Subject: Oil pump trolley for garage bays

Hello,

We supply independent garages. Their mechanics carry engine and gear oil to the car in jugs, guess the quantity and spill it. We want a trolley that carries one drum, with a pump, a hose and a hand gun that shows how much oil has gone in. We expect to sell 3,000 a year.

The drums are up to 360 mm across and 700 mm tall, weigh up to 60 kg full, and have a 2 inch (G2) bung. One person has to tip the drum on board, so the deck should be no more than 130 mm off the floor. The trolley must be under 600 mm wide to pass between parked cars, and weigh no more than 25 kg without the drum. It gets pulled over air lines and door sills.

The bays have compressed air at 6 to 8 bar but no power sockets. Our air plugs have a G1/4 thread. Hoses and guns are swapped between sites, so oil connections must be G1/2.

We need at least 12 L/min of engine oil, up to SAE 30 at 20 °C, and at least 20 bar of oil pressure on 8 bar of air. The hose should reach 3.5 m. The gun should read to 0.01 L, work with one hand and not drip afterwards. Oil should stop when the mechanic lets go, with nothing to switch off at the trolley. Everything will be oily, and the gun will be dropped.

This is a middle-priced product: it must last, but garages compare prices. Our maker is a general metalworking shop that buys in its moulded and cast parts. Tooling money is limited, and the fitters work with ordinary hand tools.

Please send us a proposal.

Regards,
Purchasing, workshop equipment

# The design

**1. What the brief fixes**

- A 60 kg drum puts 589 N on the deck. I design for 600 N.
- Oil at 20 bar from air at 8 bar needs a pressure ratio of at least 2.5. I aim for 3.
- When the gun snaps shut the oil column surges. I size the oil parts for 50 bar, twice the stall pressure.
- For sills and air lines I allow a 190 N pull at the handle.

**2. A low deck between the wheels**

A two-wheeled sack truck would be lighter. But it must be tilted for every move, with a full drum and a tall pump on it. Four wheels keep the drum upright.

Wheels of 190 mm roll over air lines, but under the deck they would lift it above 190 mm. I put them outside the side walls, so the deck is at 118 mm. The walls stand 365 mm apart, and the axle ends make the width 517 mm. Two 80 mm castors sit under a shelf at the handle end. The loading edge is turned down so that the drum slides over it.

The tray is 2 mm steel. With the load central on the 468 mm wheelbase, the moment is 589 × 468 / 4 = 69 N·m. The two 38 mm walls alone (963 mm³) then see about 72 MPa.

The post is 28 × 2 mm tube. The handle pull acts 916 mm above its socket: 190 × 916 / 992 mm³ = 175 MPa. S355 gives a factor of two on that; S235 would leave only 1.3.

The same pull can bring the drum down on the mechanic. If a sill stops the castors, their wheels trail 38 mm behind the stems and the hooked drum's centre is only 176 mm further in, so the full trolley tips at about (589 + 217) × 176 / 1,068 = 133 N. Larger castors must sit further out toward the handle; their size and place have to be worked out for 190 N with a margin, and the trolley gets longer.

**3. How to move the oil**

- Air pressure in the drum: 8 bar on a 360 mm lid is 81 kN. No drum takes that.
- An air diaphragm pump at 1:1 gives 8 bar, not 20.
- An electric pump has no socket.
- An air piston driving a smaller oil piston gives the ratio, and it stalls by itself when the gun shuts. I choose this.

**4. Equal delivery on both strokes**

The oil piston runs in a 30 mm bore at the foot of the suction tube. A 22 mm plunger at the top has about half that area. Going up, the pump delivers over 707 − 380 = 327 mm². Going down, the entering plunger delivers over 380 mm².

With a 38 mm air piston on an 11.86 mm rod, the ratios are 1,024 / 327 = 3.13 and 1,134 / 380 = 2.98. Stall at 8 bar is therefore 25 and 24 bar, before friction.

The valve trips after 67 mm, which gives 707 × 67 = 47 cm³ a double stroke. The piston has 83 mm of travel between its stops, so it can run on.

The small bores keep the tube to 35 mm. The price is speed: 12 L/min takes about 250 double strokes a minute.

**5. A valve that cannot rest halfway**

If the rod moved the air valve directly, a slow pump could stop with both ports shut. Here a collar on the rod pushes a shuttle, whose 45° cam lifts a sprung roller. Past the crest the spring throws the shuttle across, and only then does it take the acetal slide along. The slide drags with about 23 N at 8 bar (115 N at a friction of 0.2). I estimate the least throw, with dry parts, at 33 N, still to be tested. The roller is solid hardened steel because every snap ends in a blow.

**6. Into the drum and back**

An adapter with a G2 thread slides on the suction tube and is locked by a hand knob. With the adapter at the top, the strainer reaches about 750 mm below the bung, enough for a 700 mm drum. Shorter drums need only a lower adapter. The strainer is 50 mm across and passes the bung's thread, which is 56.6 mm inside.

Between drums, a square collar on an arm holds the pump upright. The strainer unscrews by hand, because it does not pass the collar. A sliding hook on the post holds the drum's rim. For the tallest drum the arm is first slid up the post.

**7. Measuring and stopping at the gun**

A turbine's reading shifts with viscosity, so I use two oval gears. They pass about 15 cm³ a turn. Their magnets are meant to work reed switches that give four pulses a turn, about 0.004 L each. A 3 V coin cell is to run the display. The reed switches, the cell and the counting circuit are not drawn yet. On the board the switches would sit about 13 mm above magnets that are only 19 mm apart in each gear, so they might stay closed from one magnet to the next. Their places, the circuit and the cell's life have to be worked out.

Oil pressure helps to hold the valve shut on its 9 mm seat: 159 N at 25 bar, plus about 20 N of spring. The trigger's lever of 92 to 21 mm brings that to about 41 N at the middle of the finger grip. A sprung ball in the nozzle stops drips.

The meter's lid sees 2,386 mm² × 5 MPa = 11.9 kN at 50 bar. Eight M4 screws share it, at about 170 MPa each. A rubber guard wraps the head against drops.

**8. Making it at 3,000 a year**

- Tray, lugs and stays: laser-cut, the tray folded, all welded and then zinc plated. No press tools.
- Post and hose hook: bent tube and rod.
- Sleeves and collar: sawn from stock tube, with room for the torch. The sleeves that slide on the post are also bored.
- Air body, bung adapter, gun body: gravity die-cast aluminium, with draft and with stock on the machined faces.
- Pump shell: an aluminium extrusion. One of its flutes carries air to the top of the piston, so there is no outside pipe.
- Top cover: die-cast.
- Rods, pistons, guides and fittings: turned from bar.
- Slide, shuttle, gears, strainer, handle, trigger and gun face: injection moulded.
- Bought: wheels, castors, knobs, hose with swivel, spout hose, seals, balls, silencers, display and switches.

**9. Order of assembly**

1. Weld and plate the trolley; fit wheels and castors.
2. Slide the arm and then the rim hook onto the post from its foot, and glue on the grip.
3. Press the lower guide and plunger sleeve into the air body; fit silencers, port plate and slide.
4. Pass the rod through its collar, pin it, and press in the upper guide.
5. Add union, plunger, pump rod and oil piston, then the air piston.
6. Fit shuttle, lid and toggle, and check the snap.
7. Close the motor with cylinder, shell, cover and four tie rods.
8. Screw on the suction tube and foot valve; slide on the adapter.
9. Lower the pump through the collar, lock it and screw on the strainer. Clamp the post in its socket.
10. Build the gun, connect the hose, coil it on its hook, test and calibrate.

**10. Check against the brief**

| Target | Verdict |
|---|---|
| Drum 360 × 700 mm, G2 bung | Met: 365 mm between walls, about 750 mm of reach |
| 60 kg drum | About 72 MPa by hand calculation, to be redone for the longer wheelbase; to be tested on rough floors |
| Deck up to 130 mm | Met: 118 mm. Loading by one person isn't shown: the new castors need brakes, and tipping has to be worked out with the drum on the edge, 71 mm outside the axle |
| Width under 600 mm | Met: 517 mm |
| Up to 25 kg | 22.1 kg as drawn; to be weighed again, as the new castors, longer frame and larger pump have only 2.9 kg to share |
| Sills and air lines | **Not met**: tips below the 190 N pull; to be tested with the new castors |
| G1/4 air, G1/2 oil | Met: G1/4 in the valve lid, G1/2 at pump and gun |
| No power socket | Met for the pump, by air; the display's 3 V cell isn't in the model yet |
| 20 bar on 8 bar of air | 24 bar by areas on the weaker stroke; 20 bar leaves 907 − 760 = 147 N for friction and the toggle, which have to be worked out |
| 12 L/min up to SAE 30 at 20 °C | **Missed at the thick end**: estimated 10 to 12 L/min; 14 to 18 with thinner oil. Oil bore, plunger, air bore and air passages must grow in the same ratio, by at least a fifth in area (12 / 10); the losses in thick oil have to settle the size, and it costs air and weight |
| Hose reach 3.5 m | Met: 4 m hose |
| Reads to 0.01 L | **Not met yet**: four pulses a turn would give steps of 0.004 L, but the counter has to be worked out first; accuracy to be tested |
| One hand, stops on release, no drip | Stop and one-hand use met by layout; dripping to be tested |
| Survives oil and drops | Nitrile seals and guard; drops to be tested |
| Middle price, limited tooling | Not costed; four casting dies, an extrusion die, eight plastic moulds and at least three rubber ones have to be quoted |
| Must last | Not shown: the toggle snaps about 500 times a minute, so the fatigue life of its spring and cam has to be calculated |
| Ordinary hand tools | Not enough: guides, plunger sleeve and pins need a press, the magnets a hot punch; to be agreed with the maker |

Weak spots still open:

- The small, fast motor uses much air: 0.145 L × 7 × 300 strokes is about 300 L/min at 6 bar, and more at 8. A small compressor will not keep up; the buyer must say what the bays' compressors deliver.
- Gear oil in a cold garage will flow slower still; how slow has to be calculated for the buyer's grades.
- The strainer has to come off whenever the pump leaves or enters its collar, unless the collar is made to open.
- The parked pump stands over the deck, so the arm has to be raised and swung aside before a drum is loaded. The trolley's sideways balance then needs a sum.
- The arm's knob can brush the coiled hose.
- With a tall drum on board, the coil on its hook hangs against the drum. The hook must move outward, clear of drum and knob.

The model that follows still has the old castors, bores, air passages and hose hook. I will not release it until they are changed and the gun's counter is drawn.

design.py (build123d, millimetres) builds the pieces and their assembly, and ends with product, the parts list, where each made piece names the folder of its shop programs. Part 1 of 3:

FILE: design.py
"""Mobile oil dispensing kit: drum trolley, 3:1 air-driven pump, hose and metering gun."""
from functools import cache
from math import cos, pi, radians, sin, sqrt, tan

from build123d import *


# Tray: x = 0 at the inside of the rear wall
SHEET, BEND_R = 2, 2
TRAY_L, TRAY_W, FLOOR_Z, RIM_Z = 505, 365, 118, 158
SHELF, SHELF_LIP, CORNER_GAP = 51, 19, 0.6
RAMP, RAMP_ANGLE, RAMP_LIP = 27, 30, 16
# Running gear
WHEEL_D, WHEEL_W, WHEEL_RIM, WHEEL_HUB = 190, 45, 124, 60
AXLE_X, AXLE_Z, AXLE_D, AXLE_END, AXLE_SLOT = 434, WHEEL_D / 2, 20, 5, 2
LUG_T, LUG_W, LUG_H = 4, 40, 50
LUG_Y = TRAY_W / 2 + SHEET
HUB_Y = LUG_Y + LUG_T + 3.2
CLIP_Y = HUB_Y + WHEEL_HUB + 0.4
CASTOR_X, CASTOR_Y, CASTOR_D, CASTOR_H, CASTOR_TRAIL, CASTOR_STEM, CASTOR_POSE = -34, 168, 80, 105, 38, 75, 229
PLATE, CROSS_W, CROSS_L, STAY_W, STAY_LAP = 4, 42, TRAY_W - 1, 50, 45  # cross bar under the shelf, and the post's stay
CROSS_Z = RIM_Z - SHEET - PLATE
SPACER_D, SPACER_WALL, SPACER_L = 18, 3.5, CROSS_Z - CASTOR_H
# Post and what slides on it
POST_X, POST_D, POST_WALL, POST_R, POST_FOOT, POST_H, HANDLE_REACH = -25, 28, 2, 75, 62, 1006, 238
POST_BOLT_Z, BOLT_HOLE, SOCKET_BORE, SOCKET_L, SLIT_W, SLIT_L = 76, 8.5, 28.3, CROSS_Z - POST_FOOT, 2, 42
GRIP_D, GRIP_L, GRIP_END = 33, 113, 3
SLEEVE_D, SLEEVE_BORE, SLEEVE_L, CLAMP_SLEEVE_L, STUD_HOLE, NUT_L = 33.7, 28.5, 50, 30, 9, 12
HOOK_Z, HOOK_D, HOOK_REACH, HOOK_RISE, HOOK_R, HOOK_TURN = 987, 6, 65, 22, 9, -80
HOOK_SLEEVE_D, HOOK_SLEEVE_WALL, HOOK_SLEEVE_L, HOOK_SLEEVE_Z = 32, 1.8, 40, 953
ARM_Z, BAR_W, BAR_H, BAR_X, ARM_KNOB_TURN = 818, 10, 25, -90, 222
COLLAR, COLLAR_WALL, COLLAR_R, COLLAR_L = 45, 3, 5, 60
CLAMP_Z, TAB_T, TAB_W, TAB_LONG, TAB_SHORT, TAB_SPAN, TAB_TOP = 502, 4, 22, 140, 24, 34, 24
KNOB_D = 54

# Pump: z = 0 at the foot of the air body, the silencers face -y
PUMP_X, PUMP_Y, PUMP_Z, PUMP_TURN = 246, SLEEVE_D / 2 + BAR_W / 2, 919, 45
BODY_D, NECK_D, STEP_Z, NECK_Z, FLANGE_Z, FLANGE_TOP, DRAFT, STOCK = 60, 57, 99, 162, 182, 193, 2, 1.5
PAD_Y, OUTLET_Z, SILENCER_X, SILENCER_Z, SILENCER_D, SILENCER_Y, SILENCER_ROOM_D, SILENCER_ROOM_Y = -31, 32, 13, 81, 20, -25, 17, -20.5
SHELL, SHELL_L, SHELL_CORNER, TIE = 66, 128, 7, 25
G12, G12_PITCH, G14, G14_PITCH, G2, G2_PITCH = 20.96, 1.814, 13.16, 1.337, 59.61, 2.309  # ISO 228 pipe threads G1/2, G1/4 and G2
GASKET_T, GASKET_GAP, PIN_FIT, PRESS_FIT = 1, 0.8, 0.02, 0.05
# The plunger has half the oil bore's area, so both strokes deliver alike: 3.1 to 1 going up, 3.0 to 1 going down
AIR_BORE, OIL_BORE, PLUNGER_D, STROKE, ROD_POSE = 38, 30, 22, 83, 40
CYLINDER_D, SHELL_BORE, SHELL_WALL, FLUTE_W, FLUTE_R, SPIGOT_TOP, CYLINDER_RING_Z = 42, 42.6, 3, 5, 24.5, 201, 197.5
ROD_D, ROD_PLAY, ROD_HOLE, ROD_AF, ROD_STUD, FLATS_L, BUMPER_D, BUMPER_T, WASHER_T = 12, 0.14, 13, 10, 14, 12, 26, 4, 1.6
GUIDE_D, GUIDE_L, GUIDE_Z, OIL_ROOM_D, OIL_ROOM_TOP, WEEP_D = 18, 14, 58, 32, 43, 3
PLUNGER_TOP, PLUNGER_HEAD, PLUNGER_L, PLUNGER_AF, SEAL_WASHER_T, LINER_D, LINER_SEAT, LINER_L = 53, 20, 25.2, 19, 3, 26, 25, 114
VALVE_Z, CHAMBER_W, CHAMBER_L, CHAMBER_R, CHAMBER_Y, BACK_Y = 124, 28, 100, 5.5, -17.5, 13
PLATE_T, PORT_L, PORT_W, PORT_PITCH, CHANNEL_X, CHANNEL_W, CHANNEL_Y, CHANNEL_TOP, PASSAGE_D = 2.8, 7, 2.5, 5, 7.6, 4, -23, 170, 4.5
SLIDE_W, SLIDE_L, SLIDE_T, EAR_L, EAR_T = 11.5, 2 * PORT_PITCH + PORT_W, 4.6, 8, 3
SHUTTLE_L, SHUTTLE_END, SHUTTLE_WALL, TRIP_D, TRIP_T, TRIP_PIN = 80, 3, 3.8, 17, 7, 3
CAM_Y, CAM_R, CAM_T, CAM_FOOT, CAM_ANGLE, ROLLER_D, ROLLER_BORE, ROLLER_PIN = 22, 1.5, 5, 2, 45, 13, 4.05, 4
SHOE_D, SHOE_PLAY, SHOE_TIP, SHOE_SLOT, SHOE_FORK, SHOE_SEAT, SHOE_TOP, TOGGLE_SPRING, TOGGLE_THREAD = 16, 0.06, -8, 5.4, 7.5, 9.5, 24, 37, 22
LID_W, LID_L, LID_T, LID_ROOM, LID_ROOM_H, INLET_Z, COPPER_T = 50, 110, 20, (24, 92), 9, 162, 1.5
SLIDE_OVER = 0.25  # the slide's run past its working places, up to the heads of the plate's screws
PLATE_SCREWS = [(0, side * ((PORT_PITCH + SLIDE_L + 7) / 2 + SLIDE_OVER)) for side in (-1, 1)]
LID_SCREWS = [(x, z) for x in (-19.8, 19.8) for z in (-45, -14, 14, 45)]
M5_DEPTH, PLATE_SCREW_DEPTH, SILENCER_T = 13, 9, 3
TIES = [(x, y) for x in (-TIE, TIE) for y in (-TIE, TIE)]
SHUTTLE_TRAVEL, PORT_FACE, LID_Y = CHAMBER_L - SHUTTLE_L, CHAMBER_Y + PLATE_T, BACK_Y + GASKET_GAP
CAM_TIP = CAM_Y - BACK_Y + CAM_R * (1 / cos(radians(CAM_ANGLE)) - 1)  # where its flanks would meet
ROLLER_Y = BACK_Y + CAM_TIP - SHUTTLE_TRAVEL / 2 * tan(radians(CAM_ANGLE)) + ROLLER_D / 2 / cos(radians(CAM_ANGLE))
SHELL_Z = FLANGE_TOP + GASKET_GAP
COVER_Z, COVER_T, COVER_H = SHELL_Z + SHELL_L + GASKET_GAP, 10, 20
PISTON_H = COVER_Z - SPIGOT_TOP - STROKE - 2 * BUMPER_T
ROD_FOOT = PLUNGER_TOP - STROKE  # the piston rod's lower shoulder, at the bottom of the stroke
PISTON_ROD_L, TRIP_AT = SPIGOT_TOP + BUMPER_T - WASHER_T - ROD_FOOT, VALVE_Z - STROKE / 2 - ROD_FOOT
UNION_D, UNION_H, TUBE_D, TUBE_L = 59, 14, 35, 740
UNION_THREAD, TUBE_THREAD, TUBE_TOP, NIPPLE_L, MOUTH_L, RING_Z, SPANNER_HOLE, PUMP_ROD_L = 42, 32, 3, 15, 19, 3.3, (6, 5), 614
FOOT_Z, FOOT_L, FOOT_AF, FOOT_FLATS_L = TUBE_TOP - TUBE_L, 50, 24, 9
FOOT_BORE, FOOT_SEAT_Z, FOOT_BALL, FOOT_PIN_D, FOOT_PIN_Z, OIL_PISTON_H, WINDOW_Z, WINDOW_D = 14, -6, 20, 4, 17.5, 34, 22.5, 10
FOOT_BALL_Z = FOOT_SEAT_Z + sqrt(FOOT_BALL**2 - FOOT_BORE**2) / 2
FOOT_LIFT = FOOT_PIN_Z - (FOOT_PIN_D + FOOT_BALL) / 2 - FOOT_BALL_Z
STRAINER_D, STRAINER_TOP_D, STRAINER_H = 50, 39, 33
STRAINER_Z, STRAINER_THREAD, STRAINER_NECK, STRAINER_FLOOR = FLOOR_Z + STRAINER_H - PUMP_Z - FOOT_Z, 33, 25.5, 2
BUFFER_T, ADAPTER_D, ADAPTER_H, ADAPTER_BORE, BOSS_Z, BOSS_ANGLE, BOSS_L = 4, 60, 45, 35.5, -31.5, 30, 70
ADAPTER_Z, BUNG_L, BUNG_RELIEF = -UNION_H - BUFFER_T, 12, 3.5
COLLAR_Z = PUMP_Z + ADAPTER_Z - ADAPTER_H - COLLAR_L / 2

# Gun: origin in the meter, the handle along +y, the display toward +z
GUN_AT, GUN_TURN, GUN_LEAN = (110, -114, 684), 40, 5.5
GEAR_A, GEAR_B, GEAR_TEETH, GEAR_PIN, GEAR_BORE, MAGNET_X, POCKET_R, POCKET_Z, DECK_Z = 16, 10, 26, 5, 5.1, 9.5, 17.05, -15.5, 3.5
GEAR_X = (GEAR_A + GEAR_B) / 2
SEAL_R, SEAL_W, SEAL_DEPTH, METER_LID_T, METER_LID_R, METER_SCREW_R, METER_SINK, LID_PIN_HOLE = 20.5, 2.8, 1.6, 8, 31.5, 26, 4.4, (5.05, 5.5)
METER_SCREWS = [(side * (GEAR_X + METER_SCREW_R * cos(radians(a))), METER_SCREW_R * sin(radians(a))) for side in (-1, 1) for a in (-90, -30, 30, 90)]
FACE_SCREWS = [(x, y) for x in (-35.5, 35.5) for y in (-30, 34)]
BOARD_SCREWS = [(x, y) for x in (-22, 22) for y in (-33, 35)]
GUN_BACK, DECK_BACK, KEEL_W, SPOUT_Y, SPOUT_Z, STUB_D, STUB_END, INLET_LEVEL = -25, -2, 28, -56, -10, 28, 168, 4
PORT_DEPTH, INLET_D, OUTLET_D, GEAR_PIN_DEPTH, SWIVEL_L = 18, 9, 10, 7.5, 16
STEM_Y, VALVE_D, VALVE_TOP, GLAND_Z, SEAT_D, SEAT_Z, LIFT = 78, 16, 13, -27, 9, 0, 3
GLAND_BORE, GLAND_LEAD, GLAND_LEAD_ANGLE, GLAND_LEAD_R = 20.4, 1.5, 20, 0.3  # the gland ring's bore, with a lead-in to ISO 3601-2
GLAND_LAND, GLAND_GROOVE, GLAND_THREAD_END = 2, 2.8, -15.5  # the land under the hexagon keeps the ring past the lead-in
GLAND_MOUTH = GLAND_BORE + 2 * GLAND_LEAD * tan(radians(GLAND_LEAD_ANGLE))
GLAND_RING_Z, GLAND_THREAD_Z = GLAND_Z + GLAND_LAND + GLAND_GROOVE / 2, GLAND_Z + GLAND_LAND + GLAND_GROOVE
PIVOT_Y, PIVOT_Z, TRIGGER_Z, TRIGGER_W, TRIGGER_END, HANDLE_SCREW_Y = 57, -31, -37, 44, 180, 140
PIVOT_D, LUG_Z, HEEL_Y, HEEL_PAD, FREE_PLAY, TRIGGER_PULL = 4, PIVOT_Z - 4.5, 40, 16, 0.7, 8.75
MAGNET_D, MAGNET_H, STAKE_T, SWITCH_H, KEY_SQUEEZE = 6, 6, 0.5, 5, 0.8
HANDLE_ROWS = [(48, 54, 50, 12, 4), (93, 39.5, 38, 14, 0), (94, 37.4, 36.2, 14, 0), (104, 34, 34, 15, 0), (228, 31.5, 31.5, 15, 0)]  # y, width, depth, corner, middle
FACE_RIM, FACE_Z, FACE_WALL, FACE_R, GUARD_WALL, RIB_H = DECK_Z + GASKET_GAP, 27, 2, 9, 2.6, 4
LENS, WINDOW, KEY_D, KEYS = (52, 32), (44, 28), 12, [(-13, 28), (13, 28)]
BOARD, BOARD_Y, BOARD_Z, BOARD_T = (54, 76), 1, 16.5, 1.6
LCD, LCD_T, LCD_PINS, LCD_PITCH, LCD_PIN_Y, LCD_LIFT, LCD_PAD = (46, 32), 2.8, 14, 2.54, -17.3, 2.7, 4
HOSE_D, HOSE_BORE, HOSE_SEAT, SPOUT_D, SPOUT_L = 21, 12.7, 14, 19, 200
TIP_D, TIP_WALL, TIP_R, TIP_ANGLE, TIP_IN, TIP_OUT = 12, 2, 24, 75, 24, 24
TIP_BALL, TIP_LIFT, TIP_POCKET, TIP_FLOOR, TIP_FLUTE_D, TIP_FLUTE_R = 9, 4, 8.2, 17, 5, 2.9
CABLE_TIES = [((106, -78, 960), 34), ((-152, -60, 685), 222)]  # where, and the way out of the coil
TIE_TURNS = [(0, -11), (0, 11), (20, 0)]  # the three turns of hose in a tie: outward, y
COIL = [([(45, -70, 994), (-18, -50, 1001), (-154, -54, 965), (-211, -68, 825)], [(-40, -70, 655), (70, -52, 717), (116, -50, 835)]),
        ([(42, -42, 994), (-21, -27, 1001), (-168, -27, 967), (-226, -29, 821)], [(-58, -44, 647), (92, -44, 697), (148, -58, 837)]),
        ([(50, -58, 1014), (-25, -39, 1021), (-182, -54, 981), (-248, -60, 825)], [(-72, -76, 600), (28, -80, 540), (136, -78, 526), (250, -76, 593), (313, -76, 710), (350, -76, 841), (340, -68, 923)])]

UP, DOWN = (Align.CENTER, Align.CENTER, Align.MIN), (Align.CENTER, Align.CENTER, Align.MAX)
CUT = Mode.SUBTRACT
PUMP = Location((PUMP_X, PUMP_Y, PUMP_Z), (0, 0, PUMP_TURN))
GUN = Pos(GUN_AT) * Rot(0, 0, GUN_TURN) * Rot(90, 0, 0) * Rot(0, 0, -GUN_LEAN)
TO_X, TO_Y, TO_FRONT, FLIP = Rot(0, 90, 0), Rot(-90, 0, 0), Rot(90, 0, 0), Rot(180, 0, 0)
PUMP_PORT, GUN_PORT = PUMP * Pos(0, PAD_Y, OUTLET_Z) * TO_FRONT, GUN * Pos(0, STUB_END, 0) * TO_Y
TIE_PLACES = [Pos(where) * Rot(0, -turn, 0) for where, turn in CABLE_TIES]
BOSS = Pos(0, 0, BOSS_Z) * Rot(0, 90 - BOSS_ANGLE, 0)
PASSAGES = [(Pos(CHANNEL_X, -10.3, SPIGOT_TOP) * Rot(-22, 0, 0), 33.5), (Pos(0, -FLUTE_R, FLANGE_TOP) * Rot(7, 0, 0), 24)]  # place and length: under the piston, and to a flute
WEEP = Pos(0, BODY_D / 2, (PLUNGER_TOP + GUIDE_Z) / 2) * TO_Y  # vents the plunger's back and shows a leak


def at(place, x=0, y=0, z=0):
    return tuple((place * Pos(x, y, z)).position)


def way(place, x=0, y=0, z=1):
    return tuple(Vector(at(place, x, y, z)) - place.position)


def steps(z, *lengths):
    """The (diameter, z) corners of a row of (diameter, up to z) steps that starts at z."""
    starts = [z] + [top for _, top in lengths]
    return [corner for (d, top), start in zip(lengths, starts) for corner in ((d, start), (d, top))]


def turned(outside, inside=(), ends=(0, 0), af=0):
    """A round piece about z from its (diameter, z) corners, both rising, with chamfered ends; af: cut from hexagon bar."""
    (d0, z0), (d1, z1) = outside[0], outside[-1]
    rim = [(d0 - 2 * ends[0], z0), (d0, z0 + ends[0]), *outside[1:-1], (d1, z1 - ends[1]), (d1 - 2 * ends[1], z1)]
    corners = dict.fromkeys([*rim, *reversed(inside or [(0, z0), (0, z1)])])
    with BuildPart() as piece:
        with BuildSketch(Plane.XZ):
            Polygon(*[(d / 2, z) for d, z in corners], align=None)
        revolve(axis=Axis.Z)
        if af:
            with BuildSketch(Plane.XY.offset(z0)):
                RegularPolygon(af / 2, 6, major_radius=False)
            extrude(amount=z1 - z0, mode=Mode.INTERSECT)
    return piece.part


def tube(d, bore, length, z=0):
    return turned(steps(z, (d, z + length)), steps(z, (bore, z + length)))


def cross_drilled(blank, d, z, through=True):
    """The blank with a hole along x at height z, through both walls or the +x one."""
    with BuildPart() as piece:
        add(blank)
        with Locations(Pos(0, 0, z) * TO_X):
            Cylinder(d / 2, 100, align=Align.CENTER if through else UP, mode=CUT)
    return piece.part


def flatted(blank, af, low, high):
    """The blank with two spanner flats that look along y."""
    with BuildPart() as piece:
        add(blank)
        with Locations([(0, side * (af / 2 + 10), low) for side in (-1, 1)]):
            Box(40, 20, high - low, align=UP, mode=CUT)
    return piece.part


def bent_rod(corners, radius, d, bore=0):
    """A rod or tube that rises from the origin and is bent through (x, z) corners."""
    with BuildPart() as rod:
        with BuildLine(Plane.XZ) as path:
            FilletPolyline((0, 0), *corners, radius=radius)
        with BuildSketch():
            Circle(d / 2)
            if bore:
                Circle(bore / 2, mode=CUT)
        sweep(path=path.line)
    return rod.part


def bent_strip(corners, t, radius):
    """The section of a bent sheet from the corners of its middle line."""
    with BuildSketch() as section:
        with BuildLine():
            FilletPolyline(*corners, radius=radius + t / 2)
        trace(line_width=t)
    return section.sketch


# ---------------------------------------------------------------- trolley
def tray_line():
    """The middle line of the tray, lengthwise: shelf lip, shelf, rear wall, floor, ramp, lip."""
    t, a = SHEET / 2, radians(RAMP_ANGLE)
    ramp = (TRAY_L + RAMP * cos(a), FLOOR_Z - t - RAMP * sin(a))
    return [(t - SHELF, RIM_Z - SHELF_LIP), (t - SHELF, RIM_Z - t), (-t, RIM_Z - t), (-t, FLOOR_Z - t), (TRAY_L, FLOOR_Z - t), ramp, (ramp[0], ramp[1] - RAMP_LIP)]


WALL_FROM, WALL_TO = BEND_R + 3, TRAY_L - 4


def tray_wall():
    """A side wall above its bend; its tail closes the end of the shelf."""
    foot = FLOOR_Z + BEND_R
    with BuildSketch() as wall:
        Polygon((WALL_FROM, foot), (WALL_TO, foot), (WALL_TO, foot + 6), (WALL_TO - 10, RIM_Z), (-SHELF, RIM_Z), (-SHELF, RIM_Z - SHELF_LIP),
                (-42, RIM_Z - SHELF_LIP - 3), (-8, foot + 2), (WALL_FROM, foot + 2), align=None)
        fillet(wall.vertices().group_by(Axis.Y)[-1].sort_by(Axis.X)[-1], 14)
    return wall.sketch


TRAY_HOLES = [(POST_X, 0, POST_D + 0.5), (CASTOR_X, -CASTOR_Y, 10.5), (CASTOR_X, CASTOR_Y, 10.5)]


def make_tray():
    # The two rear corners are welded shut; no weld bead is drawn
    side, t = TRAY_W / 2, SHEET / 2
    with BuildPart() as tray:
        with BuildSketch(Plane.XZ):
            add(bent_strip(tray_line(), SHEET, BEND_R))
        extrude(amount=side - BEND_R - SHEET, both=True)
        with BuildSketch(Plane.XZ):  # above its bend, the rear wall reaches out to the side walls
            add(bent_strip([*tray_line()[:3], (-t, FLOOR_Z + BEND_R + 2)], SHEET, BEND_R))
        extrude(amount=side - CORNER_GAP, both=True)
        with BuildSketch(Plane.YZ.offset(WALL_FROM)):
            add(bent_strip([(-side - t, FLOOR_Z + BEND_R + 1), (-side - t, FLOOR_Z - t), (side + t, FLOOR_Z - t), (side + t, FLOOR_Z + BEND_R + 1)], SHEET, BEND_R))
        extrude(amount=WALL_TO - WALL_FROM)
        with BuildSketch(Plane.XZ.offset(side + t), Plane.XZ.offset(-side - t)):
            add(tray_wall())
        extrude(amount=t, both=True)
        for x, y, d in TRAY_HOLES:
            with Locations((x, y, RIM_Z)):
                Hole(d / 2, SHEET)
    return tray.part


def make_cross_bar():  # carries the castors and the post under the shelf
    with BuildPart() as bar:
        with BuildSketch():
            with Locations((-SHELF / 2, 0)):
                RectangleRounded(CROSS_W, CROSS_L, 2)
            for x, y, d in TRAY_HOLES:
                with Locations((x, y)):
                    Circle(d / 2 + 0.25, mode=CUT)
        extrude(amount=PLATE)
    return bar.part


def make_post_stay():  # ties the socket's middle to the floor
    with BuildPart() as stay:
        with BuildSketch() as outline:
            Circle(STAY_W / 2)
            Rectangle(STAY_LAP - POST_X, STAY_W, align=(Align.MIN, Align.CENTER))
            fillet(outline.vertices().group_by(Axis.X)[-1], 4)
            Circle(SLEEVE_D / 2 + 0.2, mode=CUT)
        extrude(amount=PLATE)
    return stay.part


def make_axle_lug():  # the axle is welded to its inner face
    with BuildPart() as lug:
        with BuildSketch() as outline:
            Circle(LUG_W / 2)
            Rectangle(LUG_W, LUG_H, align=(Align.CENTER, Align.MIN))
            fillet(outline.vertices().group_by(Axis.Y)[-1], 4)
            Circle(AXLE_D / 2 + 0.1, mode=CUT)
        extrude(amount=LUG_T)
    return lug.part


def make_axle():
    end, d = CLIP_Y + 1.3 + AXLE_END, AXLE_D  # grooves for DIN 471 circlips
    with BuildPart() as axle:
        add(turned(steps(-end, (d, -CLIP_Y - 1.3), (19, -CLIP_Y), (d, CLIP_Y), (19, CLIP_Y + 1.3), (d, end)), ends=(1, 1)))
        with Locations((0, 0, -end), (0, 0, end)):
            Box(AXLE_SLOT, d, 2 * AXLE_SLOT, mode=CUT)
    return axle.part


def make_castor_spacer():
    return tube(SPACER_D, SPACER_D - 2 * SPACER_WALL, SPACER_L)

def make_post():
    return cross_drilled(bent_rod([(0, POST_H), (-HANDLE_REACH, POST_H)], POST_R, POST_D, POST_D - 2 * POST_WALL), BOLT_HOLE, POST_BOLT_Z - POST_FOOT)


def sleeve(length):
    return tube(SLEEVE_D, SLEEVE_BORE, length, -length / 2)


def make_post_socket():  # the bolt draws its slit end tight on the post
    with BuildPart() as socket:
        add(cross_drilled(tube(SLEEVE_D, SOCKET_BORE, SOCKET_L), BOLT_HOLE, POST_BOLT_Z - POST_FOOT))
        Box(SLIT_W, 2 * SLEEVE_D, SLIT_L, align=UP, mode=CUT)
    return socket.part


def make_arm_sleeve():
    return cross_drilled(sleeve(SLEEVE_L), STUD_HOLE, 0, through=False)


def make_clamp_sleeve():
    return cross_drilled(sleeve(CLAMP_SLEEVE_L), STUD_HOLE, 0, through=False)

def make_hook_sleeve():
    return tube(HOOK_SLEEVE_D, HOOK_SLEEVE_D - 2 * HOOK_SLEEVE_WALL, HOOK_SLEEVE_L)


HOOK_L = HOOK_REACH - HOOK_SLEEVE_D / 2


def make_hook():
    return bent_rod([(0, HOOK_L), (-HOOK_RISE, HOOK_L)], HOOK_R, HOOK_D)


def make_grip():
    with BuildPart() as grip:  # it is stretched and glued onto the post
        add(turned([(GRIP_D + 2.5, 0), (GRIP_D + 2.5, 3), (GRIP_D, 6), (GRIP_D, GRIP_L - 16), (GRIP_D - 1, GRIP_L - 14), (GRIP_D - 1, GRIP_L)]))
        fillet(grip.edges().sort_by(Axis.Z)[-1], 4)
        Cylinder(POST_D / 2 - 0.35, GRIP_L - GRIP_END, align=UP, mode=CUT)
    return grip.part


COLLAR_CORNER = (COLLAR / 2 - COLLAR_R) * sqrt(2) + COLLAR_R - 1  # to the flat on the knob's corner
COLLAR_X = PUMP_X + (COLLAR / 2 - COLLAR_WALL - TUBE_D / 2 - 0.05) * sqrt(2)  # the tube lies in the vee across from the knob
BAR_L = COLLAR_X - COLLAR_CORNER - 1 - BAR_X


def make_arm_bar():
    with BuildPart() as bar:
        Box(BAR_L, BAR_W, BAR_H, align=(Align.MIN, Align.CENTER, Align.CENTER))
    return bar.part


def make_collar():
    with BuildPart() as collar:
        with BuildSketch():
            RectangleRounded(COLLAR, COLLAR, COLLAR_R)
            RectangleRounded(COLLAR - 2 * COLLAR_WALL, COLLAR - 2 * COLLAR_WALL, COLLAR_R - COLLAR_WALL, mode=CUT)
        extrude(amount=COLLAR_L / 2, both=True)
        with Locations(Rot(0, 0, 45) * Pos(COLLAR_CORNER, 0, 0) * TO_X):
            Cylinder(8, 5, align=UP, mode=CUT)  # seat of the nut
            Hole(STUD_HOLE / 2, 10)
    return collar.part


def tab_line():
    t = TAB_T / 2
    return [(t, -TAB_LONG), (t, -t), (TAB_SPAN - t, -t), (TAB_SPAN - t, -TAB_SHORT)]


def make_rim_tab():
    with BuildPart() as tab:
        with BuildSketch(Plane.XZ):
            add(bent_strip(tab_line(), TAB_T, TAB_T))
        extrude(amount=TAB_W / 2, both=True)
    return tab.part


# ---------------------------------------------------------------- air motor
def mouth(d):
    """A female thread behind the seat of an O-ring, which has a 15 degree lead-in."""
    return [(d + 1.4, 0), *steps(1.9, (d + 0.4, 5), (d, MOUTH_L))]


def nipple(d):
    """The steps of its male: pilot, ring groove and thread."""
    return (d + 0.3, RING_Z - 1.3), (d - 2.4, RING_Z + 1.3), (d, NIPPLE_L)


# Width and corners, from the middle port: under the piston, over the piston, and the exhaust's neck and run
CHANNELS = [(CHANNEL_W, [(-1, PORT_PITCH + 1), (CHANNEL_X, PORT_PITCH + 1), (CHANNEL_X, CHANNEL_TOP - VALVE_Z)]),
            (CHANNEL_W, [(1, -PORT_PITCH - 1), (-CHANNEL_X, -PORT_PITCH - 1), (-CHANNEL_X, 34), (0, 42), (0, CHANNEL_TOP - VALVE_Z)]),
            (CHANNEL_W - 1, [(-1.5, 0), (CHANNEL_X - 1, 0)]),
            (CHANNEL_W, [(CHANNEL_X, -0.8), (CHANNEL_X, SILENCER_Z + 3 - VALVE_Z), (-CHANNEL_X, SILENCER_Z + 3 - VALVE_Z)])]
# from below: the union's mouth, oil room, seat of the plunger's sleeve, vented room that the plunger enters as the bumper gives, guide seat; from above: guide seat
BODY_BORE = [*mouth(UNION_THREAD), *steps(MOUTH_L, (OIL_ROOM_D, OIL_ROOM_TOP), (LINER_SEAT, PLUNGER_TOP), (PLUNGER_D + 0.5, GUIDE_Z),
                                          (GUIDE_D, GUIDE_Z + GUIDE_L), (ROD_HOLE, SPIGOT_TOP - GUIDE_L), (GUIDE_D, SPIGOT_TOP))]
SPIGOT = [*steps(FLANGE_TOP, (AIR_BORE - 0.1, CYLINDER_RING_Z - 1), (AIR_BORE - 2.4, CYLINDER_RING_Z + 1), (AIR_BORE - 0.1, SPIGOT_TOP - 1)), (AIR_BORE - 1.1, SPIGOT_TOP)]


def front(y, z=0):
    """A sketch plane across the pump that looks toward -y."""
    return Plane((0, y, z), x_dir=(1, 0, 0), z_dir=(0, -1, 0))


def drafted_ends(bottom, top):
    """The room between two ends that lean away from a parting on y = 0."""
    with BuildPart() as room:
        with BuildSketch(front(0, (bottom + top) / 2)):
            Rectangle(200, top - bottom)
        extrude(amount=SHELL, both=True, taper=DRAFT / 2)
    return room.part


@cache
def air_body_casting():
    """Gravity die casting, parted on y = 0, with stock on both ends, in the chamber and on the back."""
    with BuildPart() as body:
        add(turned([(BODY_D, -2 * STOCK), (BODY_D, STEP_Z - 2), (NECK_D, STEP_Z + 1), (NECK_D, FLANGE_Z + 3), (AIR_BORE + 4, FLANGE_TOP), (AIR_BORE + 3, SPIGOT_TOP + 2 * STOCK)]))
        with BuildSketch(Plane.XZ):  # hollows beside the front rib
            with Locations((-25, 131), (25, 131)):
                RectangleRounded(30, 2 * (NECK_Z - 131), 3)
        hollows = extrude(amount=NECK_D, taper=-DRAFT / 2, mode=Mode.PRIVATE)
        add(hollows - Cylinder(NECK_D / 2 - 1.5, FLANGE_Z, align=UP, mode=Mode.PRIVATE), mode=CUT)
        with BuildSketch(front(0, (FLANGE_Z + FLANGE_TOP + STOCK) / 2)):
            Rectangle(SHELL + 1, FLANGE_TOP + STOCK - FLANGE_Z + 1)
        flange = extrude(amount=SHELL / 2, both=True, taper=DRAFT * 0.75, mode=Mode.PRIVATE)
        add(flange & Box((SHELL - SHELL_CORNER) * sqrt(2), (SHELL - SHELL_CORNER) * sqrt(2), 3 * FLANGE_Z, rotation=(0, 0, 45), mode=Mode.PRIVATE))
        with BuildSketch(Plane.XZ) as pad:  # shield round the silencers and the outlet
            Polygon((-27.5, STEP_Z - 1), (-27.5, 36), (-10, 12), (10, 12), (27.5, 36), (27.5, STEP_Z - 1), align=None)
            fillet(pad.vertices(), 11)
        extrude(amount=-PAD_Y, taper=DRAFT)
        with BuildSketch(front(0, 129)):  # arch over the valve ports
            Circle(17)
            Rectangle(34, 40, align=(Align.CENTER, Align.MAX))
        extrude(amount=-PAD_Y, taper=DRAFT)
        with BuildSketch(front(PAD_Y, 130)):  # field for the rating label, and the notch under it
            Circle(11.5)
            Rectangle(23, 24, align=(Align.CENTER, Align.MAX))
            with Locations((0, -31)):
                RectangleRounded(24, 5, 2)
        extrude(amount=-1, taper=10, mode=CUT)
        with BuildSketch(front(PAD_Y, OUTLET_Z + 19)):  # hollow over the outlet's boss
            RectangleRounded(44, 33, 7)
        add(extrude(amount=-6, taper=5, mode=Mode.PRIVATE) - Cylinder(NECK_D / 2, STEP_Z, align=UP, mode=Mode.PRIVATE), mode=CUT)
        with BuildSketch(front(PAD_Y + 7, OUTLET_Z)):
            Circle(15.6)
        extrude(amount=7, taper=5)
        with BuildSketch(front(BACK_Y + 1, VALVE_Z)):
            Rectangle(2 * BODY_D, LID_L + 1)
        extrude(amount=-16, taper=-DRAFT, mode=CUT)
        with BuildSketch(front(BACK_Y + 1, VALVE_Z)):
            RectangleRounded(CHAMBER_W - 1.5, CHAMBER_L - 1.5, CHAMBER_R)
        extrude(amount=BACK_Y - CHAMBER_Y, taper=DRAFT, mode=CUT)
        for width, channel in CHANNELS:
            for a, b in zip(channel, channel[1:]):
                with BuildSketch(front(CHAMBER_Y + 1.5, VALVE_Z)):
                    SlotCenterPoint(tuple((p + q) / 2 for p, q in zip(a, b)), b, width)
                extrude(amount=CHAMBER_Y + 1.5 - CHANNEL_Y, taper=DRAFT * 1.5, mode=CUT)
        add(drafted_ends(-STOCK, SPIGOT_TOP + STOCK), mode=Mode.INTERSECT)
    return body.part


def make_air_body():
    with BuildPart() as body:
        add(air_body_casting())
        add(turned([(2 * SHELL, 0), (2 * SHELL, FLANGE_TOP), *SPIGOT], BODY_BORE), mode=Mode.INTERSECT)
        with Locations((0, BACK_Y, VALVE_Z)):
            Box(2 * BODY_D, 2, LID_L + 1, align=(Align.CENTER, Align.MIN, Align.CENTER), mode=CUT)
        with BuildSketch(front(BACK_Y, VALVE_Z)):
            RectangleRounded(CHAMBER_W, CHAMBER_L, CHAMBER_R)
        extrude(amount=BACK_Y - CHAMBER_Y, mode=CUT)
        with Locations([Pos(x, SILENCER_Y, SILENCER_Z) * TO_FRONT for x in (-SILENCER_X, SILENCER_X)]):
            add(turned(steps(SILENCER_Y - SILENCER_ROOM_Y, (SILENCER_ROOM_D, 0), (SILENCER_D, SILENCER_T), (SILENCER_D + 1, SILENCER_T + 1.1), (SILENCER_D, 8))), mode=CUT)
        with Locations(Pos(0, PAD_Y, OUTLET_Z) * TO_FRONT):  # G1/2 outlet
            Hole(G12 / 2, -PAD_Y - 4)
        with Locations([Pos(x, BACK_Y, VALVE_Z + z) * TO_Y for x, z in LID_SCREWS]):
            Hole(2.5, M5_DEPTH)
        with Locations([Pos(x, CHAMBER_Y, VALVE_Z + z) * TO_Y for x, z in PLATE_SCREWS]):
            Hole(2, PLATE_SCREW_DEPTH)
        with Locations([(x, y, FLANGE_TOP) for x, y in TIES]):
            Hole(2.5, M5_DEPTH)
        for place, length in PASSAGES:
            with Locations(place):
                add(turned([(0, -length - 0.3 * PASSAGE_D), *steps(-length, (PASSAGE_D, 2))]), mode=CUT)
        with Locations(WEEP):
            Hole(WEEP_D / 2, BODY_D / 2)
    return body.part


def shell_outline():
    with BuildSketch() as outline:
        chamfer(Rectangle(SHELL, SHELL).vertices(), SHELL_CORNER)
        with Locations(TIES):
            Circle(2.75, mode=CUT)
    return outline.sketch


def flutes():
    """Four ways for the air, from the axis out past the cylinder."""
    with BuildSketch() as cross:
        for turn in (0, 90):
            SlotCenterToCenter(2 * FLUTE_R, FLUTE_W, turn)
    return cross.sketch


def corner_hollows():
    """What lies between the walls round the cylinder, the flutes and the tie rods."""
    with BuildSketch() as hollows:
        chamfer(Rectangle(SHELL - 2 * SHELL_WALL, SHELL - 2 * SHELL_WALL).vertices(), SHELL_CORNER)
        Circle(SHELL_BORE / 2 + SHELL_WALL, mode=CUT)
        for turn in (0, 90):
            Rectangle(SHELL, FLUTE_W + 2 * SHELL_WALL, turn, mode=CUT)
        with Locations(TIES):
            Circle(2.75 + SHELL_WALL, mode=CUT)
        fillet(hollows.vertices(), 1)
    return hollows.sketch


def make_shell():
    with BuildPart() as shell:
        with BuildSketch():
            add(shell_outline())
            Circle(SHELL_BORE / 2, mode=CUT)
            add([flutes(), corner_hollows()], mode=CUT)
            with PolarLocations(SHELL / 2 + 0.5, 4):  # grooves along the faces
                with Locations([(0, y) for y in (-21, -17, -13, 13, 17, 21)]):
                    Circle(1, mode=CUT)
        extrude(amount=SHELL_L)
    return shell.part


def make_shell_gasket():  # shell and cylinder are faced to one length, and both stand on it
    with BuildPart() as gasket:
        with BuildSketch():
            add(shell_outline())
            Circle(AIR_BORE / 2 + 0.1, mode=CUT)
            with PolarLocations(FLUTE_R, 4):
                Circle(PASSAGE_D / 2, mode=CUT)
        extrude(amount=GASKET_T / 2, both=True)
    return gasket.part


def make_top_cover():
    deep = COVER_H - 4
    with BuildPart() as cover:
        with BuildSketch():
            chamfer(Rectangle(SHELL + 0.6, SHELL + 0.6).vertices(), SHELL_CORNER)
        extrude(amount=COVER_T, taper=DRAFT)
        add(turned([(61, COVER_T), (47, COVER_H - 3), (43, COVER_H - 3), (42.6, COVER_H)]))
        fillet(cover.edges().sort_by(Axis.Z)[-1], 1)
        add(turned([(18, 0), (17, deep)]), mode=CUT)  # room for the piston's nut, and round the ring that the bumper strikes
        add(turned([(AIR_BORE - 1, 0), (AIR_BORE - 2, deep)], [(BUMPER_D + 2, 0), (BUMPER_D + 3, deep)]), mode=CUT)
        with BuildSketch():  # grooves from the flutes, and cored corners
            add([flutes(), corner_hollows()])
            Circle(BUMPER_D / 2 + 2.5, mode=CUT)
        extrude(amount=COVER_T - 3.5, taper=DRAFT, mode=CUT)
        with BuildSketch():
            with Locations(TIES):
                Circle(3.1)
        extrude(amount=COVER_T, taper=DRAFT, mode=CUT)
    return cover.part


def make_cylinder():
    return turned(steps(0, (CYLINDER_D, SHELL_L)), [(AIR_BORE + 1, 0), (AIR_BORE, 1.9), (AIR_BORE, SHELL_L - 1.9), (AIR_BORE + 1, SHELL_L)])


def make_air_piston():
    return turned(steps(0, (AIR_BORE - 0.2, PISTON_H / 2 - 2), (AIR_BORE - 5, PISTON_H / 2 + 2), (AIR_BORE - 0.2, PISTON_H)), steps(0, (8.2, PISTON_H)), ends=(0.5, 0.5))


def make_bumper():
    return tube(BUMPER_D, 16.5, BUMPER_T)


ROD_TOP, ROD_FLATS, LEAD_IN, STUD_NECK = PISTON_ROD_L + PISTON_H + 14.4, TRIP_AT + 6, 2.6, 2.5


def piston_rod_blank():
    """One piece through both guides; 15 degree cones lead it into their rings."""
    d, nose = ROD_D - ROD_PLAY, ROD_D - ROD_PLAY - 2 * LEAD_IN * tan(radians(15))
    return turned([*steps(-ROD_STUD, (8, -STUD_NECK), (6.2, 0)), (nose, 0), *steps(LEAD_IN, (d, PISTON_ROD_L - LEAD_IN)), (nose, PISTON_ROD_L), *steps(PISTON_ROD_L, (8, ROD_TOP))], ends=(1, 1))


def make_piston_rod():  # flats and pin hole stay between the guides' rings
    return cross_drilled(flatted(piston_rod_blank(), ROD_AF, ROD_FLATS, ROD_FLATS + FLATS_L), TRIP_PIN, TRIP_AT)


def make_trip_collar():
    return cross_drilled(turned(steps(-TRIP_T / 2, (TRIP_D, TRIP_T / 2)), steps(-TRIP_T / 2, (ROD_D, TRIP_T / 2)), ends=(0.3, 0.3)), TRIP_PIN, 0)


def make_rod_guide():
    return turned(steps(0, (GUIDE_D + PRESS_FIT, GUIDE_L)), steps(0, (ROD_D, 5.6), (15.2, 8.4), (ROD_D, GUIDE_L)), ends=(0.5, 0.5))


def make_port_plate():  # ground flat, and bedded on the chamber's floor with flange sealant
    with BuildPart() as plate:
        with BuildSketch():
            RectangleRounded(CHAMBER_W - 0.4, CHAMBER_L - 0.4, CHAMBER_R)
            with GridLocations(0, PORT_PITCH, 1, 3):  # over the piston, exhaust, under the piston
                SlotOverall(PORT_L, PORT_W, mode=CUT)
            with Locations(PLATE_SCREWS):
                Circle(2.25, mode=CUT)
        extrude(amount=PLATE_T)
    return plate.part


def make_slide():
    with BuildPart() as slide:
        with BuildSketch():
            RectangleRounded(SLIDE_W, SLIDE_L, 1)
        extrude(amount=SLIDE_T, taper=-0.5)
        with BuildSketch(Plane.XY.offset(SLIDE_T)):  # ears
            RectangleRounded(CHAMBER_W - 0.6, EAR_L, 0.5)
        extrude(amount=-EAR_T)
        with BuildSketch():  # the cup spans two ports; its lands are as wide as a port, so supply never meets exhaust
            RectangleRounded(PORT_L + 0.5, PORT_PITCH + PORT_W, 1)
        extrude(amount=SLIDE_T - 2, taper=1, mode=CUT)
    return slide.part


def make_cam():  # the ridge that the roller snaps over; its foot is dovetailed in the shuttle's back
    run = (CAM_TIP + CAM_FOOT) / tan(radians(CAM_ANGLE))
    with BuildPart() as cam:
        with BuildSketch() as outline:
            Polygon((-run, -CAM_FOOT), (run, -CAM_FOOT), (0, CAM_TIP), align=None)
            fillet(outline.vertices().sort_by(Axis.Y)[-1], CAM_R)
            fillet(outline.vertices().group_by(Axis.Y)[0], 0.4)
        extrude(amount=CAM_T / 2, both=True)
    return cam.part


SHUTTLE_RIM = Plane.XY.offset(PORT_FACE - BACK_Y)


def shuttle_form():
    return extrude(SHUTTLE_RIM * RectangleRounded(CHAMBER_W - 0.4, SHUTTLE_L, CHAMBER_R + 0.5), BACK_Y - PORT_FACE, taper=0.6)


def make_shuttle():
    """A saddle that lifts off the rod; z = 0 is its back, and its rim rides on the port plate."""
    form, cam = shuttle_form(), make_cam().moved(Plane.YZ.location)
    with BuildPart() as shuttle:
        add(form)
        with BuildSketch(SHUTTLE_RIM):  # room for the trip collar
            RectangleRounded(CHAMBER_W - 0.4 - 2 * SHUTTLE_WALL, SHUTTLE_L - 2 * SHUTTLE_END, 2.5)
        extrude(amount=BACK_Y - PORT_FACE - SHUTTLE_WALL, taper=0.6, mode=CUT)
        with BuildSketch(SHUTTLE_RIM):  # notches that drag the slide by its ears, after a free run past the crest
            Rectangle(2 * CHAMBER_W, EAR_L + SHUTTLE_TRAVEL - PORT_PITCH + 0.1)
        extrude(amount=SLIDE_T + 0.4, taper=0.6, mode=CUT)
        with BuildSketch():  # windows that let the air down to the ports
            with GridLocations(0, 52, 1, 2):
                RectangleRounded(13, 12, 3)
        extrude(amount=-SHUTTLE_WALL, taper=-1, mode=CUT)
        with BuildSketch(Plane.XZ):  # notches for the rod
            with Locations((0, -BACK_Y)):
                Circle(ROD_HOLE / 2)
                Polygon((-ROD_HOLE / 2, 0), (-ROD_HOLE / 2 - 0.3, CHAMBER_Y), (ROD_HOLE / 2 + 0.3, CHAMBER_Y), (ROD_HOLE / 2, 0), align=None)
        extrude(amount=SHUTTLE_L, both=True, mode=CUT)
        add(cam, mode=CUT)
    return shuttle.part


def shoe_blank():
    return turned(steps(SHOE_TIP, (SHOE_D - SHOE_PLAY, SHOE_TOP)), steps(SHOE_TIP, (3, SHOE_SEAT), (14, SHOE_TOP)), ends=(0.5, 0.3))


def make_shoe():
    """A fork that carries the roller and straddles the cam; z = 0 at the roller's pin."""
    with BuildPart() as shoe:
        add(cross_drilled(shoe_blank(), ROLLER_PIN - PIN_FIT, 0))
        with Locations((0, 0, SHOE_FORK)):
            Box(SHOE_SLOT, 2 * SHOE_D, SHOE_FORK - SHOE_TIP, align=DOWN, mode=CUT)
    return shoe.part


def make_roller():  # solid and hardened, for the blow that ends each snap; it runs greased on its dowel pin
    return turned(steps(-CAM_T / 2, (ROLLER_D, CAM_T / 2)), steps(-CAM_T / 2, (ROLLER_BORE, CAM_T / 2)), ends=(0.2, 0.2))


def make_toggle_spring():
    return tube(13.4, 9.8, TOGGLE_SPRING)


SHELL_DEPTH, SHELL_SHOULDER = ROLLER_Y + SHOE_SEAT + TOGGLE_SPRING - LID_Y - LID_ROOM_H, LID_T - LID_ROOM_H + COPPER_T


def make_spring_shell():
    top = SHELL_DEPTH + 3
    return turned(steps(0, (TOGGLE_THREAD, SHELL_SHOULDER - 2.5), (TOGGLE_THREAD - 2, SHELL_SHOULDER), (31.3, SHELL_SHOULDER + 10), (TOGGLE_THREAD, top)),
                  [*steps(0, (SHOE_D, SHELL_DEPTH)), (0, SHELL_DEPTH), (0, top)], ends=(1, 1), af=27)


def make_valve_lid():
    with BuildPart() as lid:
        with BuildSketch():
            Rectangle(LID_W, LID_L)
            Circle(TOGGLE_THREAD / 2, mode=CUT)
            with Locations(LID_SCREWS):
                Circle(2.75, mode=CUT)
            with Locations((0, INLET_Z - VALVE_Z)):  # G1/4 air inlet
                Circle(G14 / 2, mode=CUT)
        extrude(amount=LID_T)
        with BuildSketch(Plane.XY.offset(LID_T)):  # room for the cam and the air
            RectangleRounded(*LID_ROOM, 6.5)
        extrude(amount=-LID_ROOM_H, mode=CUT)
    return lid.part


def make_lid_gasket():
    with BuildPart() as gasket:
        with BuildSketch():
            Rectangle(LID_W + 1, LID_L)
            RectangleRounded(CHAMBER_W, CHAMBER_L, CHAMBER_R, mode=CUT)
            with Locations(LID_SCREWS):
                Circle(2.65, mode=CUT)
        extrude(amount=GASKET_T / 2, both=True)
    return gasket.part

# ---------------------------------------------------------------- oil pump
STUD_HOLE_L = 19  # tapped for an M8 stud


def tube_union_blank():
    return turned(steps(-UNION_H, (UNION_D, 0), *nipple(UNION_THREAD)), steps(-UNION_H, (TUBE_D, TUBE_TOP - 2.5), (TUBE_D - 1.5, TUBE_TOP), (OIL_BORE, NIPPLE_L)), ends=(0.5, 1))


SPANNER_HOLES = [Rot(0, 0, turn) * Pos(UNION_D / 2, 0, -UNION_H / 2) * TO_X for turn in (0, 180)]


def make_tube_union():
    with BuildPart() as union:
        add(tube_union_blank())
        with Locations(SPANNER_HOLES):  # for a hook spanner
            Hole(SPANNER_HOLE[0] / 2, SPANNER_HOLE[1])
    return union.part

def make_suction_tube():  # the piston goes in at the top, down a 15 degree cone
    return turned([*steps(0, (TUBE_D, TUBE_L - 4)), *steps(TUBE_L - 3, (TUBE_D - 2, TUBE_L))],
                  [*mouth(TUBE_THREAD), *steps(MOUTH_L, (OIL_BORE, TUBE_L - LEAD_IN)), (OIL_BORE + 1.4, TUBE_L)])


def make_plunger_sleeve():  # the seal runs in it, and the oil rises round it
    foot = PLUNGER_TOP - LINER_L
    return turned(steps(foot, (LINER_D, OIL_ROOM_TOP - 1), (LINER_SEAT + PRESS_FIT, PLUNGER_TOP)), [(PLUNGER_D + 1.4, foot), *steps(foot + LEAD_IN, (PLUNGER_D, PLUNGER_TOP))], ends=(0.3, 0.4))


def plunger_blank():
    low = -PLUNGER_L - SEAL_WASHER_T - ROD_STUD
    return turned(steps(low, (8, -PLUNGER_L - STUD_NECK), (6.2, -PLUNGER_L), (14, -PLUNGER_HEAD), (PLUNGER_D - 0.3, 0)),
                  [(0, low), (0, -STUD_HOLE_L), *steps(-STUD_HOLE_L, (8, 0))], ends=(1, 0.5))


def make_plunger():
    return flatted(plunger_blank(), PLUNGER_AF, -FLATS_L, 0)


def make_seal_washer():  # the pump rod clamps it on the plunger, under the seal's lips
    return tube(PLUNGER_D - 1.5, 8.2, SEAL_WASHER_T)


def pump_rod_blank():
    with BuildPart() as rod:
        add(turned(steps(-PUMP_ROD_L, (ROD_D, 0)), ends=(0.5, 0.5)))
        with Locations(Pos(), Pos(0, 0, -PUMP_ROD_L) * FLIP):
            Hole(4, STUD_HOLE_L)
    return rod.part


PUMP_ROD_FLATS = -STUD_HOLE_L - 6 - FLATS_L


def make_pump_rod():
    return flatted(pump_rod_blank(), ROD_AF, PUMP_ROD_FLATS, PUMP_ROD_FLATS + FLATS_L)


def make_oil_piston():
    top = OIL_PISTON_H + 14
    return cross_drilled(turned(steps(0, (OIL_BORE - 0.25, 6), (25.8, 9.4), (OIL_BORE - 0.25, 15), (25, OIL_PISTON_H), (6.2, OIL_PISTON_H + 2.5), (8, top)),
                                [*steps(0, (20, 13), (18.5, 29)), (0, 29), (0, top)], ends=(0.5, 1)), WINDOW_D, WINDOW_Z)


def make_piston_seat():
    return turned(steps(-5, (27.8, 0), (17.6, 2.5), (20, 10)), steps(-5, (12, 10)), ends=(0, 1), af=24)


def foot_valve_blank():
    outside = steps(-FOOT_L, (28, FOOT_FLATS_L - FOOT_L), (STRAINER_THREAD, STRAINER_Z - 2.5), (STRAINER_THREAD - 2.4, STRAINER_Z), (TUBE_D, 0), *nipple(TUBE_THREAD), (28.5, FOOT_PIN_Z + 4))
    return turned(outside, steps(-FOOT_L, (FOOT_BORE, FOOT_SEAT_Z), (24, FOOT_PIN_Z + 4)), ends=(0.5, 0.5))


def make_foot_valve():  # its flats lie inside the strainer
    return cross_drilled(flatted(foot_valve_blank(), FOOT_AF, -FOOT_L, FOOT_FLATS_L - FOOT_L), FOOT_PIN_D - PIN_FIT, FOOT_PIN_Z)


def strainer_holes():
    """The slots of one quarter, all drawn along -y."""
    with BuildSketch() as holes:
        for z in range(6, 23, 4):
            r = (STRAINER_D + (STRAINER_TOP_D - STRAINER_D) * z / STRAINER_H) / 2
            with Locations([(r * sin(radians(a)), z) for a in (-33, -11, 11, 33)]):
                Rectangle(2, 2.6)
    return holes.sketch


def strainer_inside(z):
    return STRAINER_D - 3.6 + (STRAINER_TOP_D - STRAINER_D) * z / STRAINER_H, z


STRAINER_CONE = [strainer_inside(0), strainer_inside(STRAINER_NECK - 1)]


def strainer_moulding():
    with BuildPart() as strainer:
        add(turned([(STRAINER_D, 0), (STRAINER_TOP_D, STRAINER_H)], [*STRAINER_CONE, (STRAINER_THREAD - 1.3, STRAINER_NECK), (STRAINER_THREAD - 1.5, STRAINER_H)]))
        for turn in range(0, 360, 90):
            with BuildSketch(Plane.XZ.rotated((0, 0, turn)).offset(14)):
                add(strainer_holes())
            extrude(amount=12, taper=-0.6, mode=CUT)
    return strainer.part


def make_strainer():  # it screws onto the foot valve, and comes off by hand to let the pump out of its collar
    return strainer_moulding() - Cylinder(STRAINER_THREAD / 2, STRAINER_H, align=UP)


def make_strainer_floor():  # spin-welded into the cone
    with BuildPart() as floor:
        add(turned([strainer_inside(0), strainer_inside(STRAINER_FLOOR)]))
        with PolarLocations(15, 16):
            Box(10, 2, STRAINER_FLOOR, align=UP, mode=CUT)
    return floor.part


def make_buffer_ring():
    return tube(UNION_D, TUBE_D - 0.8, BUFFER_T)  # a stretch fit on the tube


@cache
def adapter_casting():
    """Gravity die casting, parted on y = 0, with stock on the thread; z = 0 is its top."""
    with BuildPart() as adapter:
        add(turned([*steps(-ADAPTER_H, (ADAPTER_D + 2, BUNG_L - ADAPTER_H + 1)), *steps(BUNG_L + BUNG_RELIEF - ADAPTER_H - 0.5, (ADAPTER_D, 0))]))
        add(drafted_ends(-ADAPTER_H, 0), mode=Mode.INTERSECT)
        with BuildSketch(front(-ADAPTER_D / 2, -13)):  # field for a label
            RectangleRounded(20, 19, 3)
        add(extrude(amount=-4, taper=5, mode=Mode.PRIVATE) - Cylinder(ADAPTER_D / 2 - 0.6, ADAPTER_H, align=DOWN, mode=Mode.PRIVATE), mode=CUT)
        with BuildSketch(Plane.XZ):  # claw
            with BuildLine():
                Polyline((-26, -19), (-26, -0.5), (-46, 0), (-54, -20), (-51, -23))
                ThreePointArc((-51, -23), (-39, -15), (-26, -19))
            make_face()
        extrude(amount=9, both=True, taper=DRAFT)
        with BuildSketch(Plane.XZ):  # rim along its tip
            Polygon((-43.5, 0.5), (-46.5, 1.5), (-55, -20.5), (-51.5, -24), align=None)
        extrude(amount=11, both=True, taper=DRAFT)
        with BuildSketch(Plane(BOSS).offset(20)):
            RegularPolygon(12.4, 8)
        add(extrude(amount=BOSS_L, mode=Mode.PRIVATE) & BOSS * drafted_ends(0, BOSS_L))
    return adapter.part


BUNG_SPIGOT = [(G2 - 3, -ADAPTER_H), *steps(1.5 - ADAPTER_H, (G2, BUNG_L - ADAPTER_H), (G2 - 3.4, BUNG_L + BUNG_RELIEF - ADAPTER_H))]  # G2, for a drum's 2 inch bung


def make_bung_adapter():
    with BuildPart() as adapter:
        add(adapter_casting())
        add(turned(steps(-ADAPTER_H, (ADAPTER_D + 4, BUNG_SPIGOT[-1][1])), BUNG_SPIGOT), mode=CUT)
        Hole(ADAPTER_BORE / 2, ADAPTER_H)
        with Locations(BOSS * Pos(0, 0, BOSS_L)):
            CounterBoreHole(STUD_HOLE / 2, 7, 20, BOSS_L - 10)
    return adapter.part


def make_clamp_bush():
    return turned(steps(-14, (14, -2.5), (11.6, 0), (22, 7)), steps(-14, (8, 7)), ends=(1, 1))


# ---------------------------------------------------------------- gun
def head_outline(grow=0):
    """The barrel outline of the meter's housing."""
    with BuildSketch() as outline:
        with Locations((0, 45 + grow)):
            Rectangle(120, 120, align=(Align.CENTER, Align.MAX))
        for x, y, radius in ((-41, 2, 89), (41, 2, 89), (0, 54, 99)):
            with Locations(Pos(x, y) * Rot(0, 0, 90)):
                Circle(radius + grow, mode=Mode.INTERSECT)
        fillet(outline.vertices(), 12 + grow)
    return outline.sketch


def head(grow, bottom, top, radius):
    """The housing's cushion shape, grown all round."""
    with BuildPart() as cushion:
        with BuildSketch(Plane.XY.offset(bottom)):
            add(head_outline(grow))
        extrude(amount=top - bottom, taper=1)
        fillet(cushion.faces().sort_by(Axis.Z)[-1].edges(), radius)
    return cushion.part
